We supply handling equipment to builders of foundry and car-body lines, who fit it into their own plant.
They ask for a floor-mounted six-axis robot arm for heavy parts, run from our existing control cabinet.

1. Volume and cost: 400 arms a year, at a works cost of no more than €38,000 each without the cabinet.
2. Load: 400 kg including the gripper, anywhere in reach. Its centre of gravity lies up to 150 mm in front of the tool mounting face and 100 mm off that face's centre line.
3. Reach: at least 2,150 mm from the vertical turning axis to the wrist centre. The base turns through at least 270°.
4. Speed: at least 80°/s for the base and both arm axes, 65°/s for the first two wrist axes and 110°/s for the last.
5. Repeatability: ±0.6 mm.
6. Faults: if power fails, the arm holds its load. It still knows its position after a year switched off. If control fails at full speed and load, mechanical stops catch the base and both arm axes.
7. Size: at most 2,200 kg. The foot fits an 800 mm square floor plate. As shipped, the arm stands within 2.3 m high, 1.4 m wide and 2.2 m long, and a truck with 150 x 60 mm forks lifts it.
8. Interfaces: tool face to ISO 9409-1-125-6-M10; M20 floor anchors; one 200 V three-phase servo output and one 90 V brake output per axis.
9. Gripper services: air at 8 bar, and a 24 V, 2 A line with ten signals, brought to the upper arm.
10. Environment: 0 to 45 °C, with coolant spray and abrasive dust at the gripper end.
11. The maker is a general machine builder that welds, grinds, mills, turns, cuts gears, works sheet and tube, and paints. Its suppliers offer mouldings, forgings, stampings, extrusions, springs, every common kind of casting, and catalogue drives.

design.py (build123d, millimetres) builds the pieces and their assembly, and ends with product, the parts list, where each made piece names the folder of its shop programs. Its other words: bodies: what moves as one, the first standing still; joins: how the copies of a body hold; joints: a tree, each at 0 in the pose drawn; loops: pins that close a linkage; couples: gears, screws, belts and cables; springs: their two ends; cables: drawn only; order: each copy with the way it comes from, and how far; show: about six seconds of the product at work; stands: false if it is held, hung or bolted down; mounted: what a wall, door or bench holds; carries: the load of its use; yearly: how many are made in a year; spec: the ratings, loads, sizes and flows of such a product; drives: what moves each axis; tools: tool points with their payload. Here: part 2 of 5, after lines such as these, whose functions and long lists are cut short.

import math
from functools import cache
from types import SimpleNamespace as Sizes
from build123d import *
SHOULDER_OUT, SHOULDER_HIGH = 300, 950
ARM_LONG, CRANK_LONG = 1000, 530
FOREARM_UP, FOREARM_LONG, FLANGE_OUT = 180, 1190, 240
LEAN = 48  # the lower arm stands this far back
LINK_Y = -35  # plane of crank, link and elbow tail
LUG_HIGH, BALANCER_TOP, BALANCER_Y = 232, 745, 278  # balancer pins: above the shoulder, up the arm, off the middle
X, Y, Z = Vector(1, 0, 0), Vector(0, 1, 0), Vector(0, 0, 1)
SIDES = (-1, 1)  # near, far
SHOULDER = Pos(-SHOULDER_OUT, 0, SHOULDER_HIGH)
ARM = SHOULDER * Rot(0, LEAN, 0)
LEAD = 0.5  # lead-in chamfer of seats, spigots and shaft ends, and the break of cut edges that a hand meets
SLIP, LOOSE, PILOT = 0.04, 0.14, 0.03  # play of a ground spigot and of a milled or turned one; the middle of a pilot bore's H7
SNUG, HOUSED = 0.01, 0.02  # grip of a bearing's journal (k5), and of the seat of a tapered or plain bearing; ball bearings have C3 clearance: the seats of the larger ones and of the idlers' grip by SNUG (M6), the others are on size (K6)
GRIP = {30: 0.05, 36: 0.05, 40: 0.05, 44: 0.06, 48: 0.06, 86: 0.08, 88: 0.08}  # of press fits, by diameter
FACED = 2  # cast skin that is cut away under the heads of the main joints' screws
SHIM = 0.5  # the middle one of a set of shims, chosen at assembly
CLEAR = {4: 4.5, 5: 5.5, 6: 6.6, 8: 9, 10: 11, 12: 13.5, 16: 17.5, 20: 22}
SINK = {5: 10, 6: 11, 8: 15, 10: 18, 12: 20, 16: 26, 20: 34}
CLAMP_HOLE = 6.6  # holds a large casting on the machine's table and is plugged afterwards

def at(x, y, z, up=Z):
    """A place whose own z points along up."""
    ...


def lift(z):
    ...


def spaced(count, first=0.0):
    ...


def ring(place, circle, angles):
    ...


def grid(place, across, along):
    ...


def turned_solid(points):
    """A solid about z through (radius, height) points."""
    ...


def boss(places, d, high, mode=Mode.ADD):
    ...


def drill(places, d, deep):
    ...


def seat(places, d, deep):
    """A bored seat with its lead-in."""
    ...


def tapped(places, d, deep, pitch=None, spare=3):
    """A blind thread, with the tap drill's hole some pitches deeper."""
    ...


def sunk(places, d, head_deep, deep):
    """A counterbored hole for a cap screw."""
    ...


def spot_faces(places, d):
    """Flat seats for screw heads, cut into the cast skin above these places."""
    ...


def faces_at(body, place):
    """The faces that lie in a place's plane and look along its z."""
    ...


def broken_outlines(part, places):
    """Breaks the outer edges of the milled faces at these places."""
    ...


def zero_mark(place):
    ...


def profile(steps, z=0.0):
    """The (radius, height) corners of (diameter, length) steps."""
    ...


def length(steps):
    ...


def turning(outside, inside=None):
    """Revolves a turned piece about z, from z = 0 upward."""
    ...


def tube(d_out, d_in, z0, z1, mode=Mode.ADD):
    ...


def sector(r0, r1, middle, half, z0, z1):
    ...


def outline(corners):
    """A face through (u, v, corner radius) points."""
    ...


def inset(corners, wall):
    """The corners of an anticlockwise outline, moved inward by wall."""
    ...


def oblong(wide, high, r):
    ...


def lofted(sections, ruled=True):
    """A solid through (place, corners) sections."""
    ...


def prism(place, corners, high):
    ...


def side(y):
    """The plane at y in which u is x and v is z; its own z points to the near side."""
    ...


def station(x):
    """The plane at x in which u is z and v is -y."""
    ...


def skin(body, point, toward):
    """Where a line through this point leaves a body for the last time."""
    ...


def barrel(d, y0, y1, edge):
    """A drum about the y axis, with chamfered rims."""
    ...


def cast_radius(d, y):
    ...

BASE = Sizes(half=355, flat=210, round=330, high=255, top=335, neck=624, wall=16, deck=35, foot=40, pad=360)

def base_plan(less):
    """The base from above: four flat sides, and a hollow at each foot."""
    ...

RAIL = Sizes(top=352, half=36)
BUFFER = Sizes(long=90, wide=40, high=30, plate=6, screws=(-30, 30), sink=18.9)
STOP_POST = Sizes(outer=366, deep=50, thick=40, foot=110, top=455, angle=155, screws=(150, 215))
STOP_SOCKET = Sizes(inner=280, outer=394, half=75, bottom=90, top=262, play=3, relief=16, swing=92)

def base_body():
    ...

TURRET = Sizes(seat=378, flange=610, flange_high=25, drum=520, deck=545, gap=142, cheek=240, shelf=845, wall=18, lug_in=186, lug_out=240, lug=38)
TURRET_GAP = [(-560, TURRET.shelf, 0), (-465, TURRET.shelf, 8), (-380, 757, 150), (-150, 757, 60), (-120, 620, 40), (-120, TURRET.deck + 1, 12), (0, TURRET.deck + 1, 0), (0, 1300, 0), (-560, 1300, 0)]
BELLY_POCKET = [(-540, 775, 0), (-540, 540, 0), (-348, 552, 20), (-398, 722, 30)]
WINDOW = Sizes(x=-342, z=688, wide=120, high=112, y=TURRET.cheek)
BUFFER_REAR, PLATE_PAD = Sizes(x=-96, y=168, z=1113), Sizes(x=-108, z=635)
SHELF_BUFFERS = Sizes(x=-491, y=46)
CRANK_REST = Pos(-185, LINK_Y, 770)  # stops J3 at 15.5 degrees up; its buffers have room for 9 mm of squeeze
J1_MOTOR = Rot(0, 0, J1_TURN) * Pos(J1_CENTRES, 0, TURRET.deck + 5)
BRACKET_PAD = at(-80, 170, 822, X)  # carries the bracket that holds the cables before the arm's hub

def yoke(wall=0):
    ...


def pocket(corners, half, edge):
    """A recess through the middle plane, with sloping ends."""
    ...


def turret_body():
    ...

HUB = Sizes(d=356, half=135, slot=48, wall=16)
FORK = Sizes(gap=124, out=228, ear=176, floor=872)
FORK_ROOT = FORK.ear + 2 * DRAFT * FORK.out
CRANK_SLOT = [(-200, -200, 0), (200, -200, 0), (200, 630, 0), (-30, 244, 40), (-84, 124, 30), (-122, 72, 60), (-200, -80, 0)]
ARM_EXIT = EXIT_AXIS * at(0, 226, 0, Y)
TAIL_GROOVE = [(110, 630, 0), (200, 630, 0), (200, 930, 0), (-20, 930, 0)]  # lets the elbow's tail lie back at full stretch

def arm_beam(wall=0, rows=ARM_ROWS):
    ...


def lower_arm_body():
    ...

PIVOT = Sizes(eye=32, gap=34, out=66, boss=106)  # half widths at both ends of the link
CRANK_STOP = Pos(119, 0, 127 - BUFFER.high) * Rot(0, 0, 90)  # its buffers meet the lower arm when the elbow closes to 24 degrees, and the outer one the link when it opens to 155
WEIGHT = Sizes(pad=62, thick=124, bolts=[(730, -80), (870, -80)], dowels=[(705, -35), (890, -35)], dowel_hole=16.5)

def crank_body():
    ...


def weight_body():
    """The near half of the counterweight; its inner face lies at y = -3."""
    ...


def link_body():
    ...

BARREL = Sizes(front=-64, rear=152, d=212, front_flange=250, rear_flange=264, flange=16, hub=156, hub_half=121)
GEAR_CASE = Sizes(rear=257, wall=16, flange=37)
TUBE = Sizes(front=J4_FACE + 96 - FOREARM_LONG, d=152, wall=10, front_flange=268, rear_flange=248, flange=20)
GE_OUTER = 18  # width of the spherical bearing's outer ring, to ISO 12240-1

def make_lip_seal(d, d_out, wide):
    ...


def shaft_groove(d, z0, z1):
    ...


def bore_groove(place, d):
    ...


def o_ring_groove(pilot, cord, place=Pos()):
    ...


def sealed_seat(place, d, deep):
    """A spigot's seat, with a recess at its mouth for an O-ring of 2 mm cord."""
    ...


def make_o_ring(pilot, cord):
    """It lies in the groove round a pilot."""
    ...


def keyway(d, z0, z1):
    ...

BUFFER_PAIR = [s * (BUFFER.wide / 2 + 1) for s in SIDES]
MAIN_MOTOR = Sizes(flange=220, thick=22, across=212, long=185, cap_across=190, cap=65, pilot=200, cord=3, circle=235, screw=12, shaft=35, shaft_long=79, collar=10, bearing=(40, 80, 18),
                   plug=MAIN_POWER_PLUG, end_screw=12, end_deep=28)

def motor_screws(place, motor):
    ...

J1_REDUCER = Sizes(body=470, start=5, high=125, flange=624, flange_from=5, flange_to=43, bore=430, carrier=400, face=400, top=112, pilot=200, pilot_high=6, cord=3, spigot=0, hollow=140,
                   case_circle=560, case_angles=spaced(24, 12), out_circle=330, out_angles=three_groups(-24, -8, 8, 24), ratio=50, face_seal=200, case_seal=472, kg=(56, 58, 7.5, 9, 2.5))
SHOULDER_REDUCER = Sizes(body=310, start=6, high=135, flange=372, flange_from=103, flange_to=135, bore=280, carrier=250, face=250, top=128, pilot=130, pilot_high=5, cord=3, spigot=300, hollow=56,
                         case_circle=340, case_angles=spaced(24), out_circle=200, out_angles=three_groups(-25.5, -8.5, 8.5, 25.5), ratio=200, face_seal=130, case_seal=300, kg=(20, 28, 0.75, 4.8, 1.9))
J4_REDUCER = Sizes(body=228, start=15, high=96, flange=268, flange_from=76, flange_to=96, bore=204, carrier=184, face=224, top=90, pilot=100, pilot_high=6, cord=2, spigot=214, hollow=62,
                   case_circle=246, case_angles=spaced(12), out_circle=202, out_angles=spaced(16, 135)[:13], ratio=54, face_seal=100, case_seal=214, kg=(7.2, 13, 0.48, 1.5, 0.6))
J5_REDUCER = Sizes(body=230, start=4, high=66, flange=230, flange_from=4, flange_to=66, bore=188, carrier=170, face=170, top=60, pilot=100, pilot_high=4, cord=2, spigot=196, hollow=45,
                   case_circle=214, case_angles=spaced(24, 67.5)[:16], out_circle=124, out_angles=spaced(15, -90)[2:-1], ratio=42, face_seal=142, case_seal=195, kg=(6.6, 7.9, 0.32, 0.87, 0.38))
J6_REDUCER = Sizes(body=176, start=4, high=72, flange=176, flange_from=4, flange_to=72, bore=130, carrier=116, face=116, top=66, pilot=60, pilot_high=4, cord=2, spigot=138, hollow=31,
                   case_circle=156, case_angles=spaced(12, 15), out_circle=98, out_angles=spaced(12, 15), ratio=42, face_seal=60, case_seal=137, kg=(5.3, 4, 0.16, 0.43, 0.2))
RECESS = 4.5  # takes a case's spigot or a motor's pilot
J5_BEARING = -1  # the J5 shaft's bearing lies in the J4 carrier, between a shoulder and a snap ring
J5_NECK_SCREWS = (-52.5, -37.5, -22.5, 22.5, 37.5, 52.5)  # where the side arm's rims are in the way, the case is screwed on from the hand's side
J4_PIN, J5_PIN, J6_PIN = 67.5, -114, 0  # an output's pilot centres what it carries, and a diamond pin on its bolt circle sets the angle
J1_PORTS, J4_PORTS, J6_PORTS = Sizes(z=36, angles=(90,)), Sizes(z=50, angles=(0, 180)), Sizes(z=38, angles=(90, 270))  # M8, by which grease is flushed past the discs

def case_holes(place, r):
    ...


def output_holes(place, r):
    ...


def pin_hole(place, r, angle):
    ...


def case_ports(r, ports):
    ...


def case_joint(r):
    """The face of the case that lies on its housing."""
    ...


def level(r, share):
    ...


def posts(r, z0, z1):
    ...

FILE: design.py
def make_reducer_case(r):
    with BuildPart() as part:
        tube(r.body - SLIP * (r.body < r.flange), r.bore, r.start, r.high)
        tube(r.flange, r.bore, r.flange_from, r.flange_to)
        if r.spigot:
            tube(r.spigot - SLIP, r.bore, r.high, r.high + 4)
        o_ring_groove(r.case_seal, r.cord, case_joint(r))
        if r is J1_REDUCER:
            drill(case_holes(lift(r.flange_to), r), 12, 24)
        elif r is J5_REDUCER:
            drill(case_holes(lift(r.high), r), 8, 20)
            for d, deep in ((14, 9), (CLEAR[8], r.high)):
                drill(ring(at(0, 0, r.start, -Z), r.case_circle, J5_NECK_SCREWS), d, deep)
        elif r is J6_REDUCER:
            sunk(case_holes(at(0, 0, r.start, -Z), r), 8, 12, r.high)
        else:
            drill(case_holes(lift(r.high), r), CLEAR[10 if r is J4_REDUCER else 12], r.high - r.flange_from)
        for unit, ports in ((J1_REDUCER, J1_PORTS), (J4_REDUCER, J4_PORTS), (J6_REDUCER, J6_PORTS)):
            if r is unit:
                drill(case_ports(r, ports), 8, 14)
                drill(case_ports(r, ports), 5, r.flange / 2 - r.bore / 2 + 1)
        if r.body < 300:
            zero_mark(Rot(0, 0, 90 * (r is J5_REDUCER)) * at(r.body / 2, 0, r.start + 6, X))
    return part.part


def make_reducer_carrier(r):
    """Two plates and the three posts that join them through the discs."""
    with BuildPart() as part:
        tube(r.carrier, r.hollow, 0, level(r, 0.3))
        tube(r.face, r.hollow, 0, r.start - 1)
        tube(r.pilot - SLIP, r.hollow, -r.pilot_high, 0)
        tube(r.carrier, r.hollow, level(r, 0.67), r.top)
        add(posts(r, level(r, 0.3), level(r, 0.67)))
        o_ring_groove(r.face_seal, r.cord)
        if r is J4_REDUCER:
            tube(r.hollow, 47, -r.pilot_high, J5_BEARING + 9)
            tube(r.hollow, 42, J5_BEARING + 9, J5_BEARING + 14)
            bore_groove(at(0, 0, J5_BEARING, -Z), "SB 47")
            drill(output_holes(lift(18), r), 8, 18)
            drill(pin_hole(lift(10), r, J4_PIN), 10, 10)
        elif r is J5_REDUCER:
            drill(lift(6), 72, 10)
            drill(lift(15), 55, 9)
            drill(lift(17), 49, 2)
            drill(pin_hole(lift(10), r, J5_PIN), 10, 10)
            drill(output_holes(lift(17), r), 10, 17)
        elif r is J6_REDUCER:
            drill(output_holes(lift(15), r), 8, 15)
            drill(pin_hole(lift(8), r, J6_PIN), 6, 8)
        else:
            sunk(output_holes(lift(r.top), r), 16, 16, r.top)
    return part.part


def make_case_o_ring(r):
    return make_o_ring(r.case_seal, r.cord)


def make_reducer_disc(r, lobes=39):
    mean, swing = r.bore / 2 - 4, r.bore / 220
    rim = [Vector(mean + swing * (0, 1, 0, -1)[k % 4], 0).rotate(Axis.Z, 90 * k / lobes) for k in range(4 * lobes + 1)]
    thick = level(r, 0.49) - level(r, 0.31) - 1
    with BuildPart() as part:
        extrude(Face(Wire([Edge.make_three_point_arc(*rim[k:k + 3]) for k in range(0, 4 * lobes, 2)])), thick, dir=Z)
        add(posts(r, 0, thick), mode=Mode.SUBTRACT)
        drill(lift(thick), r.hollow + 4, thick)
        drill(ring(lift(thick), 0.68 * r.carrier, spaced(3, 60)), 0.18 * r.carrier, thick)
    return part.part


def make_reducer_bearing(r):
    with BuildPart() as part:
        tube(r.bore, r.carrier + 0.2, 0, level(r, 0.28) - level(r, 0.11))
    return part.part


def make_reducer_seal(r):
    with BuildPart() as part:
        add(lift(r.start) * make_lip_seal(r.carrier, r.bore, level(r, 0.09) - r.start))
    return part.part


def disc_places(place, r):
    return [place * lift(level(r, share)) for share in (0.31, 0.49)]


def bearing_places(place, r):
    return [place * lift(level(r, share)) for share in (0.11, 0.7)]


J1_INPUT = Sizes(top=135, flange=170, bore=96, circle=144)


def make_reducer_input(r):
    """The input runs between the carrier's plates; a keyed shaft slides into it."""
    d = r.hollow - 1
    with BuildPart() as part:
        if r is J1_REDUCER:
            tube(d, J1_INPUT.bore, 30, J1_INPUT.top)
            tube(J1_INPUT.flange, J1_INPUT.bore, r.top + 1, J1_INPUT.top)
            drill(ring(lift(J1_INPUT.top), J1_INPUT.circle, spaced(6)), 8, 16)
        else:
            shaft, z1 = {56: (35, 172), 62: (48, 104), 45: (30, 64), 31: (15, 70)}[r.hollow]
            z0 = level(r, 0.3) + 0.5
            tube(d, shaft, z0, z1)
            tube(d + 4, shaft, z0, level(r, 0.67) - 0.5)
            keyway(shaft, z0, z1)
    return part.part


# ---------------------------------------------------------------- gear teeth
# The spur gears' flanks are ground to ISO grade 6 after hardening, by a gear grinder outside the shop; they are hobbed to size here
# J1's pair runs at 10 m/s in grease. The pairs of J4, J5 and J6, at 6, 12 and 20 m/s, run in the gear case's oil bath, ISO VG 150
MODULE, PRESSURE_ANGLE = 2.5, 20
BACKLASH, MITRE_BACKLASH = 0.08, 0.15  # taken off each gear's teeth
TEETH = Sizes(centre=104, j1=28, wheel=66, top=20, side=40, axis=52, idler=36, cross=20)


def tip(teeth):
    return MODULE * (teeth + 2)


def centres(a, b):
    return MODULE * (a + b) / 2


def half_tooth(r, teeth, module, backlash=BACKLASH):
    """Half the angle that an involute tooth spans at radius r."""
    pitch, alpha = module * teeth / 2, math.radians(PRESSURE_ANGLE)
    here = math.acos(min(1, pitch * math.cos(alpha) / r))
    return (math.pi * module / 2 - backlash) / (2 * pitch) + math.tan(alpha) - alpha - math.tan(here) + here


def cut_teeth(teeth, z0, z1):
    """Involute teeth, with one on the x axis."""
    pitch = MODULE * teeth / 2
    root, top = pitch - 1.25 * MODULE, pitch + MODULE + 0.2
    base = max(root, pitch * math.cos(math.radians(PRESSURE_ANGLE)))

    def point(k, r, way):
        return Vector(r, 0, z0).rotate(Axis.Z, 360 * k / teeth + way * math.degrees(half_tooth(r, teeth, MODULE)))

    edges = []
    for k in range(teeth):
        for way in (-1, 1):
            edges.append(Edge.make_three_point_arc(*(point(k, r, way) for r in (base, pitch, top))))
            edges += [Edge.make_line(point(k, root, way), point(k, base, way))] if base > root else []
        edges += [Edge.make_line(point(k, top, -1), point(k, top, 1)), Edge.make_line(point(k, root, 1), point(k + 1, root, -1))]
    gaps = Face(Wire.make_circle(top + 2, Plane.XY.offset(z0)), [Wire(edges)])
    extrude(gaps, z1 - z0, dir=Z, mode=Mode.SUBTRACT)


def meshed(turn, teeth, toward, mate_teeth, mate_toward=None):
    """How far a gear stands turned to mesh with one that is turned by turn; toward: where each meets the other."""
    return (toward + 180 if mate_toward is None else mate_toward) + ((toward - turn) * teeth / 360 % 1 + 0.5) * 360 / mate_teeth


# z is measured from the cones' apex. A shim behind each gear sets its mounting distance, and one under its circlip takes up the play of the shaft's stack.
MITRE_BACK = 44  # of a small mitre gear and its bearing
SMALL_MITRE = Sizes(module=2.5, teeth=20, face=11, shaft=15, hub=[(19, 30), (14, 30), (14, 37 - SHIM), ((25 + SNUG) / 2, 37 - SHIM), ((25 + SNUG) / 2, MITRE_BACK)], bore=[((15 - SNUG) / 2, MITRE_BACK)],
                    key=30, nose=15, clip=17.4, bearing=37)
LARGE_MITRE = Sizes(module=3, teeth=26, face=14, shaft=30, hub=[(30, 48), (23, 48), (23, 66), (18.5, 66), (18.5, 75 - SHIM)], bore=[(15, 75 - SHIM), (15, MITRE_BACK), (37 / 2, MITRE_BACK)], key=61, bearing=75)
# The last pair carries 25 N m at J6's rated torque and 42 at its peak: 1.0 and 1.7 kN on the teeth, 84 and 140 MPa on the keys; its bearings last 18,000 h at rated torque and top speed
HAND_MITRE = Sizes(module=3, teeth=20, face=13, shaft=15, hub=[(24, 35), (17.5, 35), (17.5, 36 - SHIM), ((30 + SNUG) / 2, 36 - SHIM), ((30 + SNUG) / 2, 51)], bore=[((15 - SNUG) / 2, 51)],
                   key=37.5, nose=19, clip=21.35, bearing=36)
MITRE_SET_SCREW = at(0, 23, 57, Y)  # M6, in the large gear's hub


def make_mitre_gear(g):
    """A catalogue mitre gear; the large one holds the small one's bearing."""
    cone, virtual = g.module * g.teeth / math.sqrt(2), g.teeth * math.sqrt(2)
    toe = 1 - g.face / cone

    def point(up, across=0.0, share=1.0):
        return Vector((cone + up) / math.sqrt(2), across, (cone - up) / math.sqrt(2)) * share

    def gap(share):
        flank = [(r, math.pi / virtual - half_tooth(r, virtual, g.module, MITRE_BACKLASH)) for r in (cone + k * g.module for k in (-1.25, -0.6, 0, 0.6, 1.2))]
        rim = [(r * math.cos(a) - cone, r * math.sin(a)) for r, a in flank]
        return Wire.make_polygon([point(up, across, share) for up, across in rim + [(up, -across) for up, across in rim[::-1]]])

    rim = [point(-1.4 * g.module, 0, toe), point(g.module, 0, toe), point(g.module), point(-1.4 * g.module)]
    with BuildPart() as part:
        add(turned_solid([(p.X, p.Z) for p in rim] + g.hub + g.bore + [(g.bore[-1][0], rim[0].Z)]))
        space = Solid.make_loft([gap(toe - 0.02), gap(1.02)], True)
        add([Rot(0, 0, a) * space for a in spaced(g.teeth, 180 / g.teeth)], mode=Mode.SUBTRACT)
        keyway(g.shaft, MITRE_BACK if g is LARGE_MITRE else 0, 80)
        if g is LARGE_MITRE:
            drill(MITRE_SET_SCREW, 6, 10)
            bore_groove(lift(SMALL_MITRE.bearing) * Rot(180, 0, 0), "SB 37")
    return part.part


# ---------------------------------------------------------------- base
FOOT, J1_PLACE = at(0, 0, 0, -Z), lift(BASE.top)
ANCHORS = [Rot(0, 0, a) * Pos(u, v, BASE.foot) for a in spaced(4) for u, v in ((305, 305), (310, 250), (250, 310))]
FORK_BAR = Sizes(long=570, high=120, thick=20, z=105, screws=((-110, 110), (-35, 35)))
BAR_FACES = [at(0, 0, 0, -Z), lift(FORK_BAR.thick)]
POCKET = Sizes(wide=220, high=120, wall=10, r=20, long=140, x=215)
BARS = [at(0, s * BASE.pad, FORK_BAR.z, s * Y) for s in SIDES]
BOX = Sizes(wide=340, bottom=45, top=474, deep=76, thick=4, lip=28, cable_z=170, cable_d=90, screws=((90, 215), (-120, 120)))
BOX_SCREWS = grid(station(BASE.pad), *BOX.screws)
EARTH = station(BASE.pad) * Pos(85, 60, 0)  # the protective earth's own screw
# where each line lies in the main bundle: up, toward the near side, diameter
POWER_WAYS = [(20, 19, 18), (-20, 19, 18), (0, 28, 18), (16, -1, 13), (0, 6, 13), (-16, -1, 13)]
SIGNAL_WAYS = [(14, -29, 7), (0, -24, 7), (-14, -29, 7), (13, -16, 7), (0, -11, 7), (-13, -16, 7)]
AIR_WAY, TOOL_WAY = (28, -12, 10), (-28, -12, 9)
MAIN_WAYS = [*POWER_WAYS, *SIGNAL_WAYS, AIR_WAY, TOOL_WAY]
BASE_GLAND = station(BASE.pad) * Pos(BOX.cable_z, 0, 0)
POST_BUFFERS = [at(-337, s * STOP_POST.thick / 2, 407, s * Y) * Rot(0, 0, 90) for s in SIDES]
POST_SCREWS = [at(-STOP_SOCKET.outer, 0, z, -X) for z in STOP_POST.screws]
J1_SEAT = J1_REDUCER.pilot_high + 1  # the pilot's end stands clear, so that the carrier lies on its bolted face
TUBE_PLACE = J1_PLACE * lift(-J1_SEAT)
TUBE_SCREWS = ring(TUBE_PLACE, 108, spaced(4, 45))


@cache
def base_casting():
    under = BASE.top - BASE.deck
    with BuildPart() as part:
        add(base_body())
        boss(lift(BASE.top - 4), J1_REDUCER.face + 10, 4)
        for place in BARS:
            add(prism(place * lift(-14), oblong(290, FORK_BAR.high, 10), 14))
        add(prism(station(BASE.pad - 14) * Pos(152, 0, 0), oblong(178, 290, 10), 14))
        # the open underside and its ribs
        add(lofted([(lift(0), base_plan(BASE.wall)), (lift(BASE.high - 30), base_plan(BASE.wall + 6))]), mode=Mode.SUBTRACT)
        add(turned_solid([(0, BASE.high - 31), (296, BASE.high - 31), (292, under - 12), (280, under), (0, under)]), mode=Mode.SUBTRACT)
        rib = [(120, under + 2, 0), (120, under - 20, 10), (320, 75, 0), (316, BASE.high - 20, 0), (305, under + 2, 0)]
        add([Rot(0, 0, a) * lofted([(at(0, 7, 0, -Y), rib), (at(0, -7, 0, -Y), rib)]) for a in spaced(4, 45)])
        s, post = STOP_SOCKET, STOP_POST
        add(prism(Pos(-(s.inner + s.outer) / 2, 0, s.bottom), oblong(s.outer - s.inner, 2 * s.half, 24), s.top - s.bottom))
        add(prism(Pos(-s.inner - 18, 0, s.top), oblong(36, 2 * s.half, 12), under - s.top + 2))
        foot, room = Pos(s.play / 2 + post.deep / 2 - post.outer, 0, post.foot), (post.deep + s.play, post.thick + s.play)
        add(prism(foot, oblong(*room, 0), s.top - post.foot + 1), mode=Mode.SUBTRACT)
        boss(grid(foot, *((4 - size / 2, size / 2 - 4) for size in room)), s.relief, s.top - post.foot + 1, Mode.SUBTRACT)
        # the rail is notched where the post leans
        notch = [(s.top, -40, 0), (RAIL.top + 1, -s.swing, 0), (RAIL.top + 1, s.swing, 0), (s.top, 40, 0)]
        add(prism(station(-s.outer), notch, s.outer - post.outer + post.deep + s.play + 4), mode=Mode.SUBTRACT)
        drill(BASE_GLAND, BOX.cable_d + 14, 40)
        drill(J1_PLACE, 84, BASE.deck)
    return part.part


def make_base():
    with BuildPart() as part:
        add(base_casting())
        edge = faces_at(part, FOOT)[0].outer_wire()  # broken all round
        bevel = Solid.make_loft([edge.offset_2d(-LEAD, kind=Kind.INTERSECTION), lift(2 * LEAD) * edge.offset_2d(LEAD, kind=Kind.INTERSECTION)], True)
        add(Solid.extrude(Face(edge.offset_2d(4 * LEAD)), Z * 2 * LEAD).cut(bevel), mode=Mode.SUBTRACT)
        seat(J1_PLACE, J1_REDUCER.pilot + PILOT, J1_SEAT)
        sealed_seat(TUBE_PLACE, 90, BASE.deck)
        drill(output_holes(J1_PLACE, J1_REDUCER), 16, BASE.deck)
        tapped(TUBE_SCREWS, 6, 14)
        drill(ANCHORS, 24, BASE.foot)
        drill([p for bar in BARS for p in grid(bar, *FORK_BAR.screws)], 16, 32)
        drill([*BOX_SCREWS, EARTH], 8, 32)
        drill(POST_SCREWS, CLEAR[12], STOP_SOCKET.outer - STOP_POST.outer)
        zero_mark(at(0, -BASE.neck / 2, BASE.top - 10, -Y))
    return part.part


def make_stop_post():
    p = STOP_POST
    with BuildPart() as part:
        with BuildSketch(Plane.XY.offset(p.foot)):
            with Locations((p.deep / 2 - p.outer, 0)):
                Rectangle(p.deep, p.thick)
        extrude(amount=p.top - p.foot)
        tapped([at(-p.outer, 0, z, -X) for z in p.screws], 12, 22)
        tapped([screw for place in POST_BUFFERS for screw in grid(place, BUFFER.screws, [0])], 8, 14)
    return part.part


@cache
def fork_bar_blank():
    with BuildPart() as part:
        with BuildSketch():
            RectangleRounded(FORK_BAR.long + 20, FORK_BAR.high, 10)
        extrude(amount=FORK_BAR.thick)
        drill(grid(lift(FORK_BAR.thick), *FORK_BAR.screws), CLEAR[16], FORK_BAR.thick)
    return part.part


def make_fork_bar():
    with BuildPart() as part:
        add(fork_bar_blank())
        broken_outlines(part, BAR_FACES)
    return part.part


def make_fork_pocket():
    with BuildPart() as part:
        with BuildSketch(Plane.YZ):
            RectangleRounded(POCKET.high, POCKET.wide, POCKET.r)
            RectangleRounded(POCKET.high - 2 * POCKET.wall, POCKET.wide - 2 * POCKET.wall, POCKET.r - POCKET.wall, mode=Mode.SUBTRACT)
        extrude(amount=POCKET.long / 2, both=True)
    return part.part


def bent_strip(middle):
    """The section of a sheet bent along its middle line, to an inside radius of one thickness."""
    t, line = BOX.thick, [(u, v, 1.5 * BOX.thick) for u, v in middle]
    edges = []
    for way in (1, -1):
        edge = inset(line, way * t / 2)
        for k in (0, -1):
            along = (Vector(*middle[1 if k == 0 else -1]) - Vector(*middle[0 if k == 0 else -2])).normalized()
            edge[k] = (*tuple(Vector(*middle[k]) + Z.cross(along) * way * t / 2)[:2], 0)
        edges.append([(u, v, r and (t if way > 0 else 2 * t)) for u, v, r in edge])
    return outline(edges[1] + edges[0][::-1])


GASKET = Sizes(thick=1, fitted=0.8)
BOX_FOAM = Sizes(thick=6, fitted=4.3)  # lies between the box's walls and the panel's roof and floor
PANEL_X = BASE.pad + BOX.deep + GASKET.fitted
LIP = Sizes(y=BOX.wide / 2 - 18, wide=20, screws=(80, 260, 440))
PANEL_SCREWS = grid(station(PANEL_X + BOX.thick), LIP.screws, [s * LIP.y for s in SIDES])
AIR_INLET = station(PANEL_X + BOX.thick) * Pos(254, -12, 0)
HARNESS = Sizes(long=140, wide=43, high=29, window=(112, 35), screws=((-65, 65), (-16, 16)))  # 24B heavy-duty connector
HARNESS_SOCKETS = grid(station(PANEL_X + BOX.thick), [BOX.cable_z], (-30, 30))
HATCH = Sizes(high=100, wide=186, window=(66, 152), screws=((-42, 42), (-60, 60)), z=370)  # the batteries come out on it
HATCH_PLACE = station(PANEL_X + BOX.thick) * Pos(HATCH.z, 0, 0)
BATTERY = at(PANEL_X + BOX.thick + GASKET.fitted, 0, HATCH.z, -X)
HOLDER_SCREWS = [0], (-66, 66)
BATTERY_SCREWS = grid(BATTERY, *HOLDER_SCREWS)
CELLS = [BATTERY * at(-25, v, 17.1, X) for v in (-42, -14, 14, 42)]


def make_connector_box():
    t, half = BOX.thick, BOX.wide / 2 - BOX.thick / 2
    front, rear = BASE.pad + t / 2, BASE.pad + BOX.deep - t / 2
    with BuildPart() as part:
        wall = bent_strip([(rear, BOX.wide / 2 - BOX.lip), (rear, half), (front, half), (front, -half), (rear, -half), (rear, BOX.lip - BOX.wide / 2)])
        extrude(lift(BOX.bottom) * wall, BOX.top - BOX.bottom, dir=Z)
        drill([p * lift(t) for p in (*BOX_SCREWS, EARTH)], CLEAR[8], t)
        drill(BASE_GLAND * lift(t), BOX.cable_d, t)
        drill([p * lift(-t - GASKET.fitted) for p in PANEL_SCREWS], 4, t)
    return part.part


def make_connector_panel():
    """Back, roof and floor of the connector box."""
    t = BOX.thick
    back, low, high = PANEL_X + t / 2, BOX.bottom - BOX_FOAM.fitted - t / 2, BOX.top + BOX_FOAM.fitted + t / 2
    with BuildPart() as part:
        extrude(side(BOX.wide / 2) * bent_strip([(BASE.pad, low), (back, low), (back, high), (BASE.pad, high)]), BOX.wide, dir=-Y)
        drill(PANEL_SCREWS, CLEAR[4], t)
        drill(AIR_INLET, 16, t)
        for place in HARNESS_SOCKETS:
            add(prism(place * lift(-t), oblong(*HARNESS.window, 3), t), mode=Mode.SUBTRACT)
            drill(grid(place, *HARNESS.screws), 4, t)
        add(prism(HATCH_PLACE * lift(-t), oblong(*HATCH.window, 5), t), mode=Mode.SUBTRACT)
        drill(grid(HATCH_PLACE, *HATCH.screws), 4, t)
    return part.part


def make_box_gasket():
    with BuildPart() as part:
        with BuildSketch():
            RectangleRounded(BOX.deep, BOX.wide, 1)
        extrude(amount=BOX_FOAM.thick)
    return part.part


def make_lip_gasket():
    with BuildPart() as part:
        with BuildSketch():
            with Locations(((BOX.bottom + BOX.top) / 2, 0)):
                RectangleRounded(BOX.top - BOX.bottom, LIP.wide, 1)
        extrude(amount=GASKET.thick)
        drill(grid(lift(GASKET.thick), LIP.screws, [0]), CLEAR[4], GASKET.thick)
    return part.part


def make_hatch_gasket():
    with BuildPart() as part:
        with BuildSketch():
            RectangleRounded(HATCH.high, HATCH.wide, 8)
            RectangleRounded(*HATCH.window, 5, mode=Mode.SUBTRACT)
        extrude(amount=GASKET.thick)
        drill(grid(lift(GASKET.thick), *HATCH.screws), CLEAR[4], GASKET.thick)
    return part.part


def make_battery_hatch():
    top = lift(BOX.thick)
    with BuildPart() as part:
        with BuildSketch():
            RectangleRounded(HATCH.high, HATCH.wide, 8)
        extrude(amount=BOX.thick)
        drill(grid(top, *HATCH.screws), CLEAR[4], BOX.thick)
        drill(grid(top, *HOLDER_SCREWS), 4, BOX.thick)
    return part.part


def make_harness_socket():
    with BuildPart() as part:
        add(prism(lift(0), oblong(HARNESS.long, HARNESS.wide, 4), 5))
        add(prism(lift(5), oblong(118, HARNESS.wide - 2, 5), HARNESS.high - 5))
        add(prism(lift(-12), oblong(106, 32, 3), 12))
        add(prism(lift(14), oblong(106, 32, 3), HARNESS.high), mode=Mode.SUBTRACT)
        drill(grid(lift(5), *HARNESS.screws), CLEAR[4], 5)
    return part.part


def make_battery_holder():
    with BuildPart() as part:
        add(prism(lift(0), oblong(60, 146, 4), 4))
        add(prism(lift(4), oblong(60, 118, 3), 13))
        boss([BATTERY.inverse() * p for p in CELLS], 26.2, 50, Mode.SUBTRACT)
        drill([BATTERY.inverse() * p * lift(4) for p in BATTERY_SCREWS], CLEAR[4], 4)
    return part.part


def make_cell():
    """IEC LR14."""
    with BuildPart() as part:
        turning([(26.2, 48.5), (7, 1.5)])
    return part.part


# ---------------------------------------------------------------- J1 drive
CABLE_TUBE = [(90 - LOOSE, 10), (126, 8), (90, 229)], [(80, 247)]
WHEEL_PLACE = J1_PLACE * lift(J1_INPUT.top - 4)
CENTRE_WHEEL = [(tip(TEETH.centre), 25), (120, 14), (110 + SNUG, 16)], [(J1_INPUT.flange, 4), (J1_INPUT.bore, 51)]
WHEEL_SCREWS = ring(lift(25), J1_INPUT.circle, spaced(6))
J1_PINION = [(tip(TEETH.j1), 29), (55, 47)], [(46, 5), (MAIN_MOTOR.shaft + SLIP, 71)]
J1_WASHER, PINION_WASHER = (13, 44, 5), (9, 30, 4)  # under the screws in the motor shafts' ends
DECK_UNDER = at(0, 0, 505, -Z)
DECK_PORTS = [Pos(188, -68, TURRET.deck), at(TURRET.drum / 2, 0, 430, X)]  # grease in and out of the gear room
BRIDGE = Sizes(over=30, thick=4, circle=170, angles=spaced(2, -45))  # holds the cables where they leave the tube
BRIDGE_FEET = ring(lift(TURRET.deck), BRIDGE.circle, BRIDGE.angles)
BRIDGE_PLACE = lift(TURRET.deck + BRIDGE.over) * Rot(0, 0, BRIDGE.angles[0])


def make_cable_bridge():
    end = BRIDGE.circle / 2 + 12
    with BuildPart() as part:
        extrude(outline([(-end, -12, 8), (0, -57.5, 52), (end, -12, 8), (end, 12, 8), (0, 57.5, 52), (-end, 12, 8)]), BRIDGE.thick, dir=Z)
        drill(lift(BRIDGE.thick), BOX.cable_d, BRIDGE.thick)
        drill(ring(lift(BRIDGE.thick), BRIDGE.circle, (0, 180)), CLEAR[8], BRIDGE.thick)
    return part.part


def make_cable_tube():
    with BuildPart() as part:
        turning(*CABLE_TUBE)
        drill([TUBE_PLACE.inverse() * p * lift(18) for p in TUBE_SCREWS], CLEAR[6], 8)
    return part.part


def make_centre_wheel():
    with BuildPart() as part:
        turning(*CENTRE_WHEEL)
        cut_teeth(TEETH.centre, 0, 25)
        drill(WHEEL_SCREWS, CLEAR[8], 25)
    return part.part


def rim_of(steps, teeth):
    return [z for r, z in profile(steps[0]) if r == tip(teeth) / 2]


def keyed_gear(steps, teeth, shaft):
    """A spur gear on a hub, with a keyway through its bore."""
    with BuildPart() as part:
        turning(*steps)
        cut_teeth(teeth, *rim_of(steps, teeth))
        keyway(shaft, 0, length(steps[0]))
    return part.part


def make_j1_pinion():
    return keyed_gear(J1_PINION, TEETH.j1, MAIN_MOTOR.shaft)


# ---------------------------------------------------------------- turret and shoulder
OUTPUT_Y = TURRET.cheek - SHOULDER_REDUCER.flange_from
SHOULDER_PLACES = [SHOULDER * at(0, s * OUTPUT_Y, 0, s * Y) * Rot(0, 0, 90 + s * 90) for s in SIDES]
CHEEKS = [place * lift(SHOULDER_REDUCER.flange_from) for place in SHOULDER_PLACES]
MOTOR_PLATE = Sizes(d=368, thick=21, pad=232, high=50)
PLATE_PORTS = ring(lift(MOTOR_PLATE.thick + FACED), 268, (90, 270))  # grease in and out
WINDOWS = [at(WINDOW.x, s * WINDOW.y, WINDOW.z, s * Y) for s in SIDES]
WINDOW_SCREWS = (-48, 48), (-44, 44)
PLATE_PLACES = [side(-TURRET.cheek) * Pos(PLATE_PAD.x, PLATE_PAD.z, 0), side(TURRET.cheek + 4) * Pos(PLATE_PAD.x, PLATE_PAD.z, 0)]
PLATE_SCREWS = [p for s in SIDES for p in grid(at(PLATE_PAD.x, s * TURRET.cheek, PLATE_PAD.z, s * Y), [0], (-35, 35))]
PLATE_GROMMET = Pos(56, 34, 0)
TURRET_BUFFERS = [*(Pos(SHELF_BUFFERS.x, s * SHELF_BUFFERS.y, TURRET.shelf) * Rot(0, 0, 90) for s in SIDES), *(Pos(BUFFER_REAR.x, s * BUFFER_REAR.y, BUFFER_REAR.z) for s in SIDES),
                  *grid(CRANK_REST, [0], BUFFER_PAIR)]
LUGS = [SHOULDER * at(0, s * TURRET.lug_out, LUG_HIGH, s * Y) for s in SIDES]
TURRET_CLAMPS = [(-200, 700), (-255, 700), (-275, 595), (-205, 610)]
FLANGE_CLAMPS = ring(lift(TURRET.seat), 576, [J1_REDUCER.case_angles[k] + 7.5 for k in (1, 4, 5, 6, 15, 17, 19, 20)])  # between the bolts
TURRET_SCREWS = case_holes(lift(TURRET.seat + TURRET.flange_high), J1_REDUCER)
BRACKET_SCREWS = grid(BRACKET_PAD, (-20, 20), [0])


@cache
def turret_room():
    """The hollow of belly and cheeks."""
    t = TURRET
    with BuildPart() as part:
        add(yoke(t.wall))
        add(prism(side(t.gap + t.wall), inset(TURRET_GAP, -t.wall), 2 * (t.gap + t.wall)), mode=Mode.SUBTRACT)
        add(pocket(inset(BELLY_POCKET, -t.wall), 118 + t.wall, 14), mode=Mode.SUBTRACT)
        add(SHOULDER * barrel(348, -t.cheek, t.cheek, 1), mode=Mode.SUBTRACT)
        add([SHOULDER * barrel(390, *ends, 1) for ends in ((-t.cheek, 42 - t.cheek), (t.cheek - 42, t.cheek))], mode=Mode.SUBTRACT)
        boss(lift(t.seat), t.drum + 4, t.deck + 4 - t.seat, Mode.SUBTRACT)
        add(prism(side(300), [(-600, 1000, 0), (-300, 1000, 0), (-300, 1300, 0), (-600, 1300, 0)], 600), mode=Mode.SUBTRACT)
    return max(part.solids(), key=lambda s: s.volume)


@cache
def turret_casting():
    with BuildPart() as part:
        add(turret_body())
        add(turret_room(), mode=Mode.SUBTRACT)
        add([prism(p * lift(-60), oblong(76, 68, 16), 60) for p in WINDOWS], mode=Mode.SUBTRACT)
        # room for the J1 reducer and its gears
        add(turned_solid([(0, TURRET.seat), (232, TURRET.seat), (232, TURRET.seat + 24), (241, TURRET.seat + 30), (241, 502), (229, 514), (100, 514), (92, 505), (0, 505)]), mode=Mode.SUBTRACT)
        drill(lift(TURRET.deck), 98, 60)
        drill(J1_MOTOR, 90, 60)
        for place in SHOULDER_PLACES:
            drill(place * lift(SHOULDER_REDUCER.flange_from), SHOULDER_REDUCER.body - 6, 110)
            drill(place * lift(SHOULDER_REDUCER.flange_from - 30), SHOULDER_REDUCER.body + 6, 72)
        drill(LUGS, 24, TURRET.lug_out - TURRET.lug_in)
    return part.part


def make_turret():
    with BuildPart() as part:
        add(turret_casting())
        broken_outlines(part, CHEEKS)
        seat(at(0, 0, TURRET.seat, -Z), J1_REDUCER.body + PILOT, 30)
        drill(TURRET_SCREWS, CLEAR[12], TURRET.flange_high)
        spot_faces(TURRET_SCREWS, SINK[12])
        boss(FLANGE_CLAMPS, CLAMP_HOLE, TURRET.flange_high + FACED, Mode.SUBTRACT)
        add([p * Rot(180, 0, 0) * turned_solid([(0, 0), (11, 0), (11, -8), (0, -14.6)]) for p in FLANGE_CLAMPS], mode=Mode.SUBTRACT)  # room for the table's screws
        seat(DECK_UNDER, 140 + PILOT, 17)  # the reducer locates the centre wheel: its bearing slides in this seat, with 1 to spare
        drill(DECK_UNDER, 133, 19)  # clears the bearing's inner ring
        seat(DECK_UNDER * lift(-19), 110, 12)
        seat(J1_MOTOR, MAIN_MOTOR.pilot + PILOT, RECESS)
        drill(DECK_PORTS, 12, 34)
        tapped(BRIDGE_FEET, 8, 18)
        tapped(motor_screws(J1_MOTOR, MAIN_MOTOR), 12, 26)
        for cheek in CHEEKS:
            seat(cheek, SHOULDER_REDUCER.body + PILOT, 31)
            tapped(case_holes(cheek, SHOULDER_REDUCER), 12, 30)
        seat(LUGS, 30, TURRET.lug_out - TURRET.lug_in)
        tapped([p for place in WINDOWS for p in grid(place, *WINDOW_SCREWS)], 6, 11)
        tapped(PLATE_SCREWS, 8, 14)
        tapped(BRACKET_SCREWS, 6, 14)
        zero_mark(at(0, -TURRET.flange / 2, TURRET.seat + 7, -Y))
        zero_mark(at(skin(turret_body(), (0, TURRET.gap + 10, SHOULDER_HIGH), -X).X, TURRET.gap + 10, SHOULDER_HIGH, -X))
        tapped([p for place in TURRET_BUFFERS for p in grid(place, BUFFER.screws, [0])], 8, 14)
        drill([side(-260) * Pos(u, v, 0) for u, v in TURRET_CLAMPS], CLAMP_HOLE, 520)
    return part.part


def make_side_cover():
    with BuildPart() as part:
        with BuildSketch():
            RectangleRounded(WINDOW.wide, WINDOW.high, 6)
        extrude(amount=3)
        drill(grid(lift(3), *WINDOW_SCREWS), CLEAR[6], 3)
    return part.part


def make_cable_plate():
    with BuildPart() as part:
        extrude(outline([(-20, -58, 6), (160, -58, 10), (140, 66, 14), (20, 70, 14), (-20, 50, 8)]), 4, dir=Z)
        drill(grid(lift(4), [0], (-35, 35)), CLEAR[8], 4)
        drill(PLATE_GROMMET * lift(4), 40, 4)
        drill(grid(lift(4), (7, 125), [-8]), 8, 4)  # for cable ties
    return part.part


@cache
def motor_plate_casting():
    m = MOTOR_PLATE
    with BuildPart() as part:
        add(turned_solid([(0, 0), (m.d / 2, 0), (m.d / 2 - 1, m.thick + FACED), (0, m.thick + FACED)]))
        add(lofted([(lift(m.thick + FACED), oblong(m.pad, m.pad, 26)), (lift(m.high), oblong(m.pad - 4, m.pad - 4, 24))]))
        add(turned_solid([(0, 0), (MAIN_MOTOR.pilot / 2 - 5, 0), (MAIN_MOTOR.pilot / 2 - 3, m.high), (0, m.high)]), mode=Mode.SUBTRACT)
    return part.part


def make_motor_plate():
    m = MOTOR_PLATE
    with BuildPart() as part:
        add(motor_plate_casting())
        seat(lift(m.high), MAIN_MOTOR.pilot + PILOT, m.high)
        seat(at(0, 0, 0, -Z), SHOULDER_REDUCER.spigot + PILOT, RECESS)
        drill(PLATE_PORTS, 10, m.thick + FACED)
        spot_faces(case_holes(lift(m.thick), SHOULDER_REDUCER), SINK[12])
        drill(case_holes(lift(m.thick), SHOULDER_REDUCER), CLEAR[12], m.thick)
        tapped(motor_screws(lift(m.high), MAIN_MOTOR), 12, 26)
    return part.part


# ---------------------------------------------------------------- lower arm, crank, counterweight and link
EARS = [at(0, s * FORK.out, ARM_LONG, s * Y) for s in SIDES]
ARM_BOSSES = [at(0, s * TURRET.lug_out, BALANCER_TOP, s * Y) for s in SIDES]
ARM_OUTPUT = ARM.inverse() * SHOULDER_PLACES[1]
ELBOW_CAP = Sizes(steps=([(125 - LOOSE, 4), (FORK.ear, 10)], None), circle=150, angles=spaced(4, 45))
LINK_CAP = Sizes(steps=([(68 - LOOSE, 3), (PIVOT.boss - 2, 11)], [(62, 10), (0, 4)]), circle=87, angles=spaced(3, 60))
ARM_CLAMPS = [(-60, 390), (20, 420), (-50, 600), (20, 600), (-30, 896)]
ARM_CABLE_Y, EXIT_BEND = 66, 105
EXIT_SCREWS = ring(ARM_EXIT, 108, spaced(4, 45))
# The crank's bearing lies between two lip seals. Its outer ring slides in its seat, so that the two reducers alone locate arm and crank
NEAR_RING = Sizes(face=at(0, -HUB.half, 0, -Y), bearing=12, seat=42, seal=270)
RING_PORT = Rot(0, 10 - LEAN, 0) * at(-HUB.d / 2, NEAR_RING.seat - HUB.half - 1, 0, -X)  # takes the grease in behind the bearing
RING_THREAD = Sizes(d=10, deep=16, core=8.5, drilled=32)


@cache
def lower_arm_room():
    """The hollow of beam and hub."""
    w = HUB.wall - 2
    with BuildPart() as part:
        add(arm_beam(w))
        add(prism(side(FORK.gap + w), [(-200, FORK.floor + 4, 0), (200, FORK.floor - 40, 0), (200, 1200, 0), (-200, 1200, 0)], 2 * (FORK.gap + w)), mode=Mode.SUBTRACT)
        add(prism(side(300), [(-200, 960, 0), (200, 960, 0), (200, 1200, 0), (-200, 1200, 0)], 600), mode=Mode.SUBTRACT)
        add(lift(ARM_LONG) * barrel(FORK.ear - 6, -300, 300, 1), mode=Mode.SUBTRACT)
        add(prism(side(LINK_Y + HUB.slot + w), inset(CRANK_SLOT, -w), 300), mode=Mode.SUBTRACT)
        add(barrel(HUB.d - 6, -200, 200, 1), mode=Mode.SUBTRACT)
        add(prism(side(LINK_Y + 54 + w), inset(TAIL_GROOVE, -w), 108 + 2 * w), mode=Mode.SUBTRACT)
        boss([p * lift(-100) for p in ARM_BOSSES], 58, 100, Mode.SUBTRACT)
        add(barrel(HUB.d - 2 * HUB.wall, LINK_Y + HUB.slot + HUB.wall, OUTPUT_Y - 34, 8))
        add(prism(lift(120), [(-80, 33, 14), (64, 33, 14), (64, 99, 14), (-80, 99, 14)], 80))
    return part.part

@cache
def lower_arm_casting():
    with BuildPart() as part:
        add(lower_arm_body())
        boss(side(OUTPUT_Y), SHOULDER_REDUCER.face + 10, 4)
        add(lower_arm_room(), mode=Mode.SUBTRACT)
        drill(side(-HUB.half), 294, NEAR_RING.seat - 3)
        drill(side(-HUB.half), NEAR_RING.seal - 6, 60)
        drill(side(0), 220, 40)
        # the cables enter by a slot under the hub and leave by a window under the far ear
        add(side(ARM_CABLE_Y) * sector(140, 190, -44, 68, -33, 33), mode=Mode.SUBTRACT)
        drill(ARM_EXIT, 76, 36)
        drill(EARS, 100, FORK.out - FORK.gap)
        drill(EARS, 119, 52)
    return part.part


def make_lower_arm():
    with BuildPart() as part:
        add(lower_arm_casting())
        seat(ARM_OUTPUT, SHOULDER_REDUCER.pilot + PILOT, SHOULDER_REDUCER.pilot_high + 0.5)
        drill(output_holes(ARM_OUTPUT, SHOULDER_REDUCER), 16, 40)
        seat(NEAR_RING.face, 300 + PILOT, NEAR_RING.seat)
        seat(NEAR_RING.face * lift(-NEAR_RING.seat), NEAR_RING.seal, 12)
        t = RING_THREAD
        drill(RING_PORT, t.d, t.deep)
        add(RING_PORT * turned_solid([(0, 0), (t.core / 2, 0), (t.core / 2, -t.drilled), (0, -t.drilled - 0.3 * t.core)]), mode=Mode.SUBTRACT)
        seat(EARS, 125 - HOUSED, 55)
        drill(EARS, 114, 61)  # room for the bearing's cage
        seat([p * lift(-61) for p in EARS], 110, 13)
        zero_mark(at(-cast_radius(HUB.d, HUB.half - 14), HUB.half - 14, 0, -X))
        zero_mark(at(-cast_radius(FORK_ROOT, FORK.gap + 8), FORK.gap + 8, ARM_LONG, -X))
        tapped(EXIT_SCREWS, 6, 12)
        tapped([p for ear in EARS for p in ring(ear, ELBOW_CAP.circle, ELBOW_CAP.angles)], 6, 14)
        seat(ARM_BOSSES, 30, 56)
        drill([side(-260) * Pos(u, v, 0) for u, v in ARM_CLAMPS], CLAMP_HOLE, 520)
    return part.part


def pivot_faces(x, y=0):
    return [at(x, y + s * PIVOT.out, 0, s * Y) for s in SIDES]


def pivot_seats(faces):
    """Both lugs of a link's fork: seats of bearing and seal with room for the cage between them, and the caps' screws."""
    seat(faces, 68 - HOUSED, 23)
    drill(faces, 61, 27)
    seat([face * lift(-27) for face in faces], 52, 7)
    tapped([p for face in faces for p in ring(face, LINK_CAP.circle, LINK_CAP.angles)], 5, 12)


CRANK_FACE = at(0, -45, 0, -Y)
CRANK_CLAMPS = [(170, 45), (170, -45)]
WEIGHT_PAD = [(680, -120, 12), (915, -120, 12), (915, -10, 12), (680, -10, 12)]
WEIGHT_DOWELS = [at(u, s * WEIGHT.pad, v, s * Y) for s in SIDES for u, v in WEIGHT.dowels]  # each weight hangs on two, by clearance holes, while its screws go in
HUB_LONG = OUTPUT_Y + LINK_Y - 45
CRANK_HUB = [(SHOULDER_REDUCER.pilot - SLIP, 5), (240 + SNUG, HUB_LONG - 14), (250 - SLIP, 14)], [(100, HUB_LONG - 0.5), (SHOULDER_REDUCER.pilot + PILOT, 5.5)]
HUB_SCREWS, HUB_SINK = spaced(3, 60), 23.4  # three countersunk M10 screws hold the hub to the crank, and in line with it, until the reducer is bolted on


@cache
def crank_casting():
    with BuildPart() as part:
        add(crank_body())
        add(prism(side(WEIGHT.pad), WEIGHT_PAD, 2 * WEIGHT.pad))
        # an open channel takes the link; the hub is hollow
        channel = [(205, 140, 0), (205, -76, 20), (410, -54, 30), (610, -52, 20), (698, -112, 20), (960, -112, 0), (960, 140, 0)]
        add(prism(side(PIVOT.gap), channel, 2 * PIVOT.gap), mode=Mode.SUBTRACT)
        add(barrel(224, -11, 31, 2), mode=Mode.SUBTRACT)
        add(prism(side(28), [(80, -70, 0), (210, -70, 0), (210, 70, 0), (80, 70, 0)], 39), mode=Mode.SUBTRACT)
        drill(side(-45), 100, 90)
        drill(pivot_faces(CRANK_LONG), 46, 34)
    return part.part


def make_crank():
    with BuildPart() as part:
        add(crank_casting())
        seat(CRANK_FACE, SHOULDER_REDUCER.pilot + PILOT, 5.5)
        tapped(grid(CRANK_STOP, BUFFER.screws, BUFFER_PAIR), 8, 14)
        drill(output_holes(CRANK_FACE, SHOULDER_REDUCER), 16, 40)
        pivot_seats(pivot_faces(CRANK_LONG))
        tapped(ring(CRANK_FACE, SHOULDER_REDUCER.out_circle, HUB_SCREWS), 10, 18)
        drill([side(-WEIGHT.pad) * Pos(u, v, 0) for u, v in WEIGHT.bolts], 20, 2 * WEIGHT.pad)
        seat(WEIGHT_DOWELS, 16, WEIGHT.pad - PIVOT.gap)
        drill([side(-70) * Pos(u, v, 0) for u, v in CRANK_CLAMPS], CLAMP_HOLE, 140)
    return part.part


def make_crank_hub():
    with BuildPart() as part:
        turning(*CRANK_HUB)
        drill(output_holes(lift(HUB_LONG + 5), SHOULDER_REDUCER), CLEAR[16], HUB_LONG)
        countersink = turned_solid([(0, 0), (HUB_SINK / 2, 0), (CLEAR[10] / 2, (CLEAR[10] - HUB_SINK) / 2), (CLEAR[10] / 2, -HUB_LONG), (0, -HUB_LONG)])
        add([p * countersink for p in ring(lift(HUB_LONG + 5), SHOULDER_REDUCER.out_circle, HUB_SCREWS)], mode=Mode.SUBTRACT)
    return part.part


WEIGHT_SCREWS = [side(-WEIGHT.thick) * Pos(u, v, 0) for u, v in WEIGHT.bolts]
WEIGHT_CLAMPS = [(710, 50), (870, 125), (950, -20)]


@cache
def weight_casting():
    with BuildPart() as part:
        add(weight_body())
        add(prism(side(0), WEIGHT_PAD, 4))
    return part.part


@cache
def make_near_weight():
    with BuildPart() as part:
        add(weight_casting())
        sunk(WEIGHT_SCREWS, 20, 40, WEIGHT.thick)
        drill([at(u, 0, v, Y) for u, v in WEIGHT.dowels], WEIGHT.dowel_hole, 24)
        tapped(Pos(830, -40, 194), 16, 32)  # for an eyebolt
        drill([side(-WEIGHT.thick) * Pos(u, v, 0) for u, v in WEIGHT_CLAMPS], CLAMP_HOLE, WEIGHT.thick)
    return part.part


def make_far_weight():
    with BuildPart() as part:
        add(mirror(make_near_weight(), Plane.XZ, mode=Mode.PRIVATE))
    return part.part


LINK_CLAMPS = [(0, 85), (0, ARM_LONG - 85)]


@cache
def link_casting():
    with BuildPart() as part:
        add(link_body())
        hole = turned_solid([(0, -PIVOT.eye), (19, -PIVOT.eye), (18, 0), (19, PIVOT.eye), (0, PIVOT.eye)])
        add([lift(z) * side(0) * hole for z in (0, ARM_LONG)], mode=Mode.SUBTRACT)
    return part.part


def make_link():
    with BuildPart() as part:
        add(link_casting())
        seat([at(0, -PIVOT.eye, z, -Y) for z in (0, ARM_LONG)], 44, 2 * PIVOT.eye)
        drill([side(-PIVOT.eye) * Pos(u, v, 0) for u, v in LINK_CLAMPS], CLAMP_HOLE, 2 * PIVOT.eye)
    return part.part


def pivot_pin(thread, thread_long, relief, journal, middle):
    """Pressed in up to its collar; the seals' lands are smaller than its seats, and pass through untouched.
    Each end has a journal and a lock nut's thread. Its shoulders stand 1 clear of the bearings, so that the nuts set the preload."""
    end = [(thread, thread_long), (thread - relief, 4), (thread + SNUG, journal)]
    return end + middle + end[::-1], None


# The elbow pin's two seats differ, so that each grips only over its last 38 mm
ELBOW_PIN = pivot_pin(80, 15, 3, 28, [(85 - SLIP, 51), (86 + GRIP[86], 204), (88 + GRIP[88], 38), (94, 6), (85 - SLIP, 45)])  # M80 x 2
LINK_PIN = pivot_pin(40, 8, 2.4, 18, [(42 - SLIP, 10), (44 + GRIP[44], 2 * PIVOT.eye), (50, 1.5), (42 - SLIP, 8.5)])  # M40 x 1.5


def turned_piece(steps):
    with BuildPart() as part:
        turning(*steps)
    return part.part


def make_elbow_pin():
    return turned_piece(ELBOW_PIN)


def make_link_pin():
    return turned_piece(LINK_PIN)


def pivot_cap(cap, screw):
    high = length(cap.steps[0])
    with BuildPart() as part:
        turning(*cap.steps)
        sunk(ring(lift(high), cap.circle, cap.angles), screw, screw + 0.5, high)
        drill(lift(high), 6, high)  # for a grease nipple
    return part.part


def make_elbow_cap():
    return pivot_cap(ELBOW_CAP, 6)


def make_link_cap():
    return pivot_cap(LINK_CAP, 5)


# ---------------------------------------------------------------- spring balancers
CAN = Sizes(d=190, bore=178, long=366, thread=180, eye=56)
LOWER_PINS = [(SHOULDER * Pos(0, s * BALANCER_Y, LUG_HIGH)).position for s in SIDES]
UPPER_PINS = [(ARM * Pos(0, s * BALANCER_Y, BALANCER_TOP)).position for s in SIDES]
CANS = [Location(Plane(top, x_dir=Y, z_dir=foot - top)) for foot, top in zip(LOWER_PINS, UPPER_PINS)]
RODS = [Location(Plane(foot, x_dir=Y, z_dir=top - foot)) for foot, top in zip(LOWER_PINS, UPPER_PINS)]
CAN_HEAD = [(20, 20), (17.5, 3), (CAN.d, 12), (CAN.bore - 0.2, 3)], None  # its stud is M20 x 1.5
CAN_TUBE = [(CAN.d, CAN.long - 20)], [(CAN.bore, CAN.long - 36), (CAN.thread, 16)]  # M180 x 2
END_PILOT, ROD_BUSH, ROD_WIPER = 9, (32, 40, 25), (32, 40, 4)
CAN_END = [(115, END_PILOT), (CAN.thread, 10), (176, 3), (CAN.d, 11)], [(40 - GRIP[40], ROD_BUSH[2] + 1 + ROD_WIPER[2]), (160, 3)]
# A pin locks the end's thread; its hole is drilled, and reamed to H7, through the tube into the end, in the press. The place is measured from the tube's rim
CAN_PIN = Sizes(d=6, long=16, deep=17, place=at(CAN.d / 2, 0, -8, X))
CAN_PINS = [can * lift(CAN.eye + 12 + length(CAN_TUBE[0])) * CAN_PIN.place for can in CANS]
ROD_PLAY = 0.09  # half of it is left once the bush is pressed in
ROD = [(20, 31), (17.5, 3), (32 - ROD_PLAY, 345), (17.5, 3), (20, 21)], None  # both ends M20 x 1.5; the shank is induction-hardened
ROD_FLATS = Sizes(across=27, start=length(ROD[0][:2]), long=14)  # for a spanner; they stay outside the can at its shortest
ROD_FROM = CAN.eye - 20
PISTON = [(115, 8), (176, 16)], [(20, 24)]
PISTON_GROOVE = 172.7, 11, 21  # takes the guide tape
PISTON_AT = ROD_FROM + length(ROD[0][:3])
BALANCER_PIN = [(30 + GRIP[30], 54), (58, 14), (36, 13), (30 + SNUG, 21.5)], None
RETAINER = [(36, 12), (52, 5)], [(CLEAR[10], 8), (SINK[10], 9)]
EYE = Sizes(wide=64, thick=44, nose=32, thread=25)
EYE_CLIP = station(GE_OUTER / 2)
EYE_NIPPLE = at(0, 0, -EYE.nose, -Z)  # feeds the groove round the bearing's outer ring
SPRING_SEAT = CAN.eye + CAN.long - 21
SPRING_LONG = round(SPRING_SEAT - (UPPER_PINS[0] - LOWER_PINS[0]).length + PISTON_AT + 8, 2)
# Wound with opposite hands; 27 N/mm together, from 3.7 kN with the arm upright to 8.2 kN at full stroke, 26 mm short of solid. The shear stress swings by 410 and 440 MPa, up to 745 and 795.
# The wire is silicon-chromium spring steel, shot-peened and set, and the ends are ground
OUTER_SPRING, INNER_SPRING = Sizes(d=174, wire=14, coils=6.25, free=447), Sizes(d=141, wire=12, coils=7.75, free=447)


def make_can_head():
    return turned_piece(CAN_HEAD)


def make_can_tube():
    with BuildPart() as part:
        turning(*CAN_TUBE)
        drill(lift(length(CAN_TUBE[0])) * CAN_PIN.place * lift(1), CAN_PIN.d, CAN_PIN.deep + 1)
    return part.part


def make_can_end():
    with BuildPart() as part:
        turning(*CAN_END)
        drill(ring(lift(CAN_END[1][0][1]), 130, (0, 180)), 10, 10)  # for a pin spanner
        drill(lift(length(CAN_END[0][:3])) * CAN_PIN.place * lift(1), CAN_PIN.d, CAN_PIN.deep + 1)
    return part.part


def make_rod():
    f = ROD_FLATS
    with BuildPart() as part:
        turning(*ROD)
        add([prism(Pos(s * (f.across / 2 + 5), 0, f.start), oblong(10, 32, 0), f.long) for s in SIDES], mode=Mode.SUBTRACT)
    return part.part


def make_piston():
    with BuildPart() as part:
        turning(*PISTON)
        shaft_groove(*PISTON_GROOVE)
        drill(ring(lift(length(PISTON[0])), 64, (0, 180)), 9, length(PISTON[0]))  # pass the air, and take a pin spanner
    return part.part


def make_balancer_eye():
    """The pin's axis is x; the rod or the can's stud screws in along z."""
    with BuildPart() as part:
        rim = [(-EYE.nose, -EYE.wide / 2, 22), (CAN.eye, -EYE.wide / 2, 2), (CAN.eye, EYE.wide / 2, 2), (-EYE.nose, EYE.wide / 2, 22)]
        extrude(station(-EYE.thick / 2) * outline(rim), EYE.thick, dir=X)
        seat(station(EYE.thick / 2), 47 - HOUSED, (EYE.thick + GE_OUTER) / 2)
        drill(station(EYE.thick / 2), 42, EYE.thick)
        bore_groove(EYE_CLIP, 47)
        drill(EYE_NIPPLE, 6, 10)
        tapped(lift(CAN.eye), 20, EYE.thread, 1.5, spare=2)
    return part.part


def make_balancer_pin():
    with BuildPart() as part:
        turning(*BALANCER_PIN)
        tapped(lift(length(BALANCER_PIN[0])), 10, 19)
    return part.part


def make_retainer():
    return turned_piece(RETAINER)


def make_spring(spring):
    with BuildPart() as part:
        tube(spring.d, spring.d - 2 * spring.wire, 0, SPRING_LONG)
    return part.part


# ---------------------------------------------------------------- elbow housing, gear case and forearm
ROOT = at(BARREL.front, 0, 0, -X)  # the forearm's joint, in the forearm's frame
ROOT_SCREWS = ring(ROOT, 216, [a + b for a in spaced(6, 30) for b in (-9, 9)])
CASE_JOINT = station(BARREL.rear)
CASE_SCREWS = ring(CASE_JOINT, 240, spaced(12, -120)[:9])
ROOT_PILOT, CASE_PILOT = 180, 186
ROOT_DOWEL = ROOT * Pos(108, 0, 0)
ROOT_BAND = Sizes(place=ROOT * lift(TUBE.flange), inner=97, disc=80, span=(0, 360))
CASE_BAND = Sizes(place=lift(FOREARM_UP) * at(BARREL.rear - BARREL.flange, 0, 0, -X), inner=110, disc=80, span=(-120, 120))
# the flanges' rims are broken as far as they stand clear of saddle and skirt: face, diameter, span
ELBOW_RIMS = [(lift(FOREARM_UP) * ROOT, BARREL.front_flange, (-155, 155)), (lift(FOREARM_UP) * CASE_JOINT, BARREL.rear_flange, (-130, 130)), (CASE_BAND.place, BARREL.rear_flange, (-114, 114))]
WALL_PLUGS = ring(CASE_JOINT * lift(-3), 124, spaced(4, 45))  # close the holes by which the casting is held
ELBOW_CLAMPS = [(190, 10), (380, 10), (20, 120), (90, 110)]
ELBOW_HUBS = [at(0, s * BARREL.hub_half, 0, s * Y) for s in SIDES]
# J4 above the axis, J5 on the near side, J6 on the far side: direction and pinion
WRIST_DRIVES = [(0, TEETH.top), (90, TEETH.side), (-90, TEETH.side)]
MOTOR_SEATS = [station(GEAR_CASE.rear) * Rot(0, 0, a) * Pos(centres(TEETH.wheel, teeth), 0, 0) * Rot(0, 0, -a) for a, teeth in WRIST_DRIVES]
WRIST_MOTORS = [place * Rot(0, 0, turn) for place, turn in zip(MOTOR_SEATS, (45, 135, 45))]
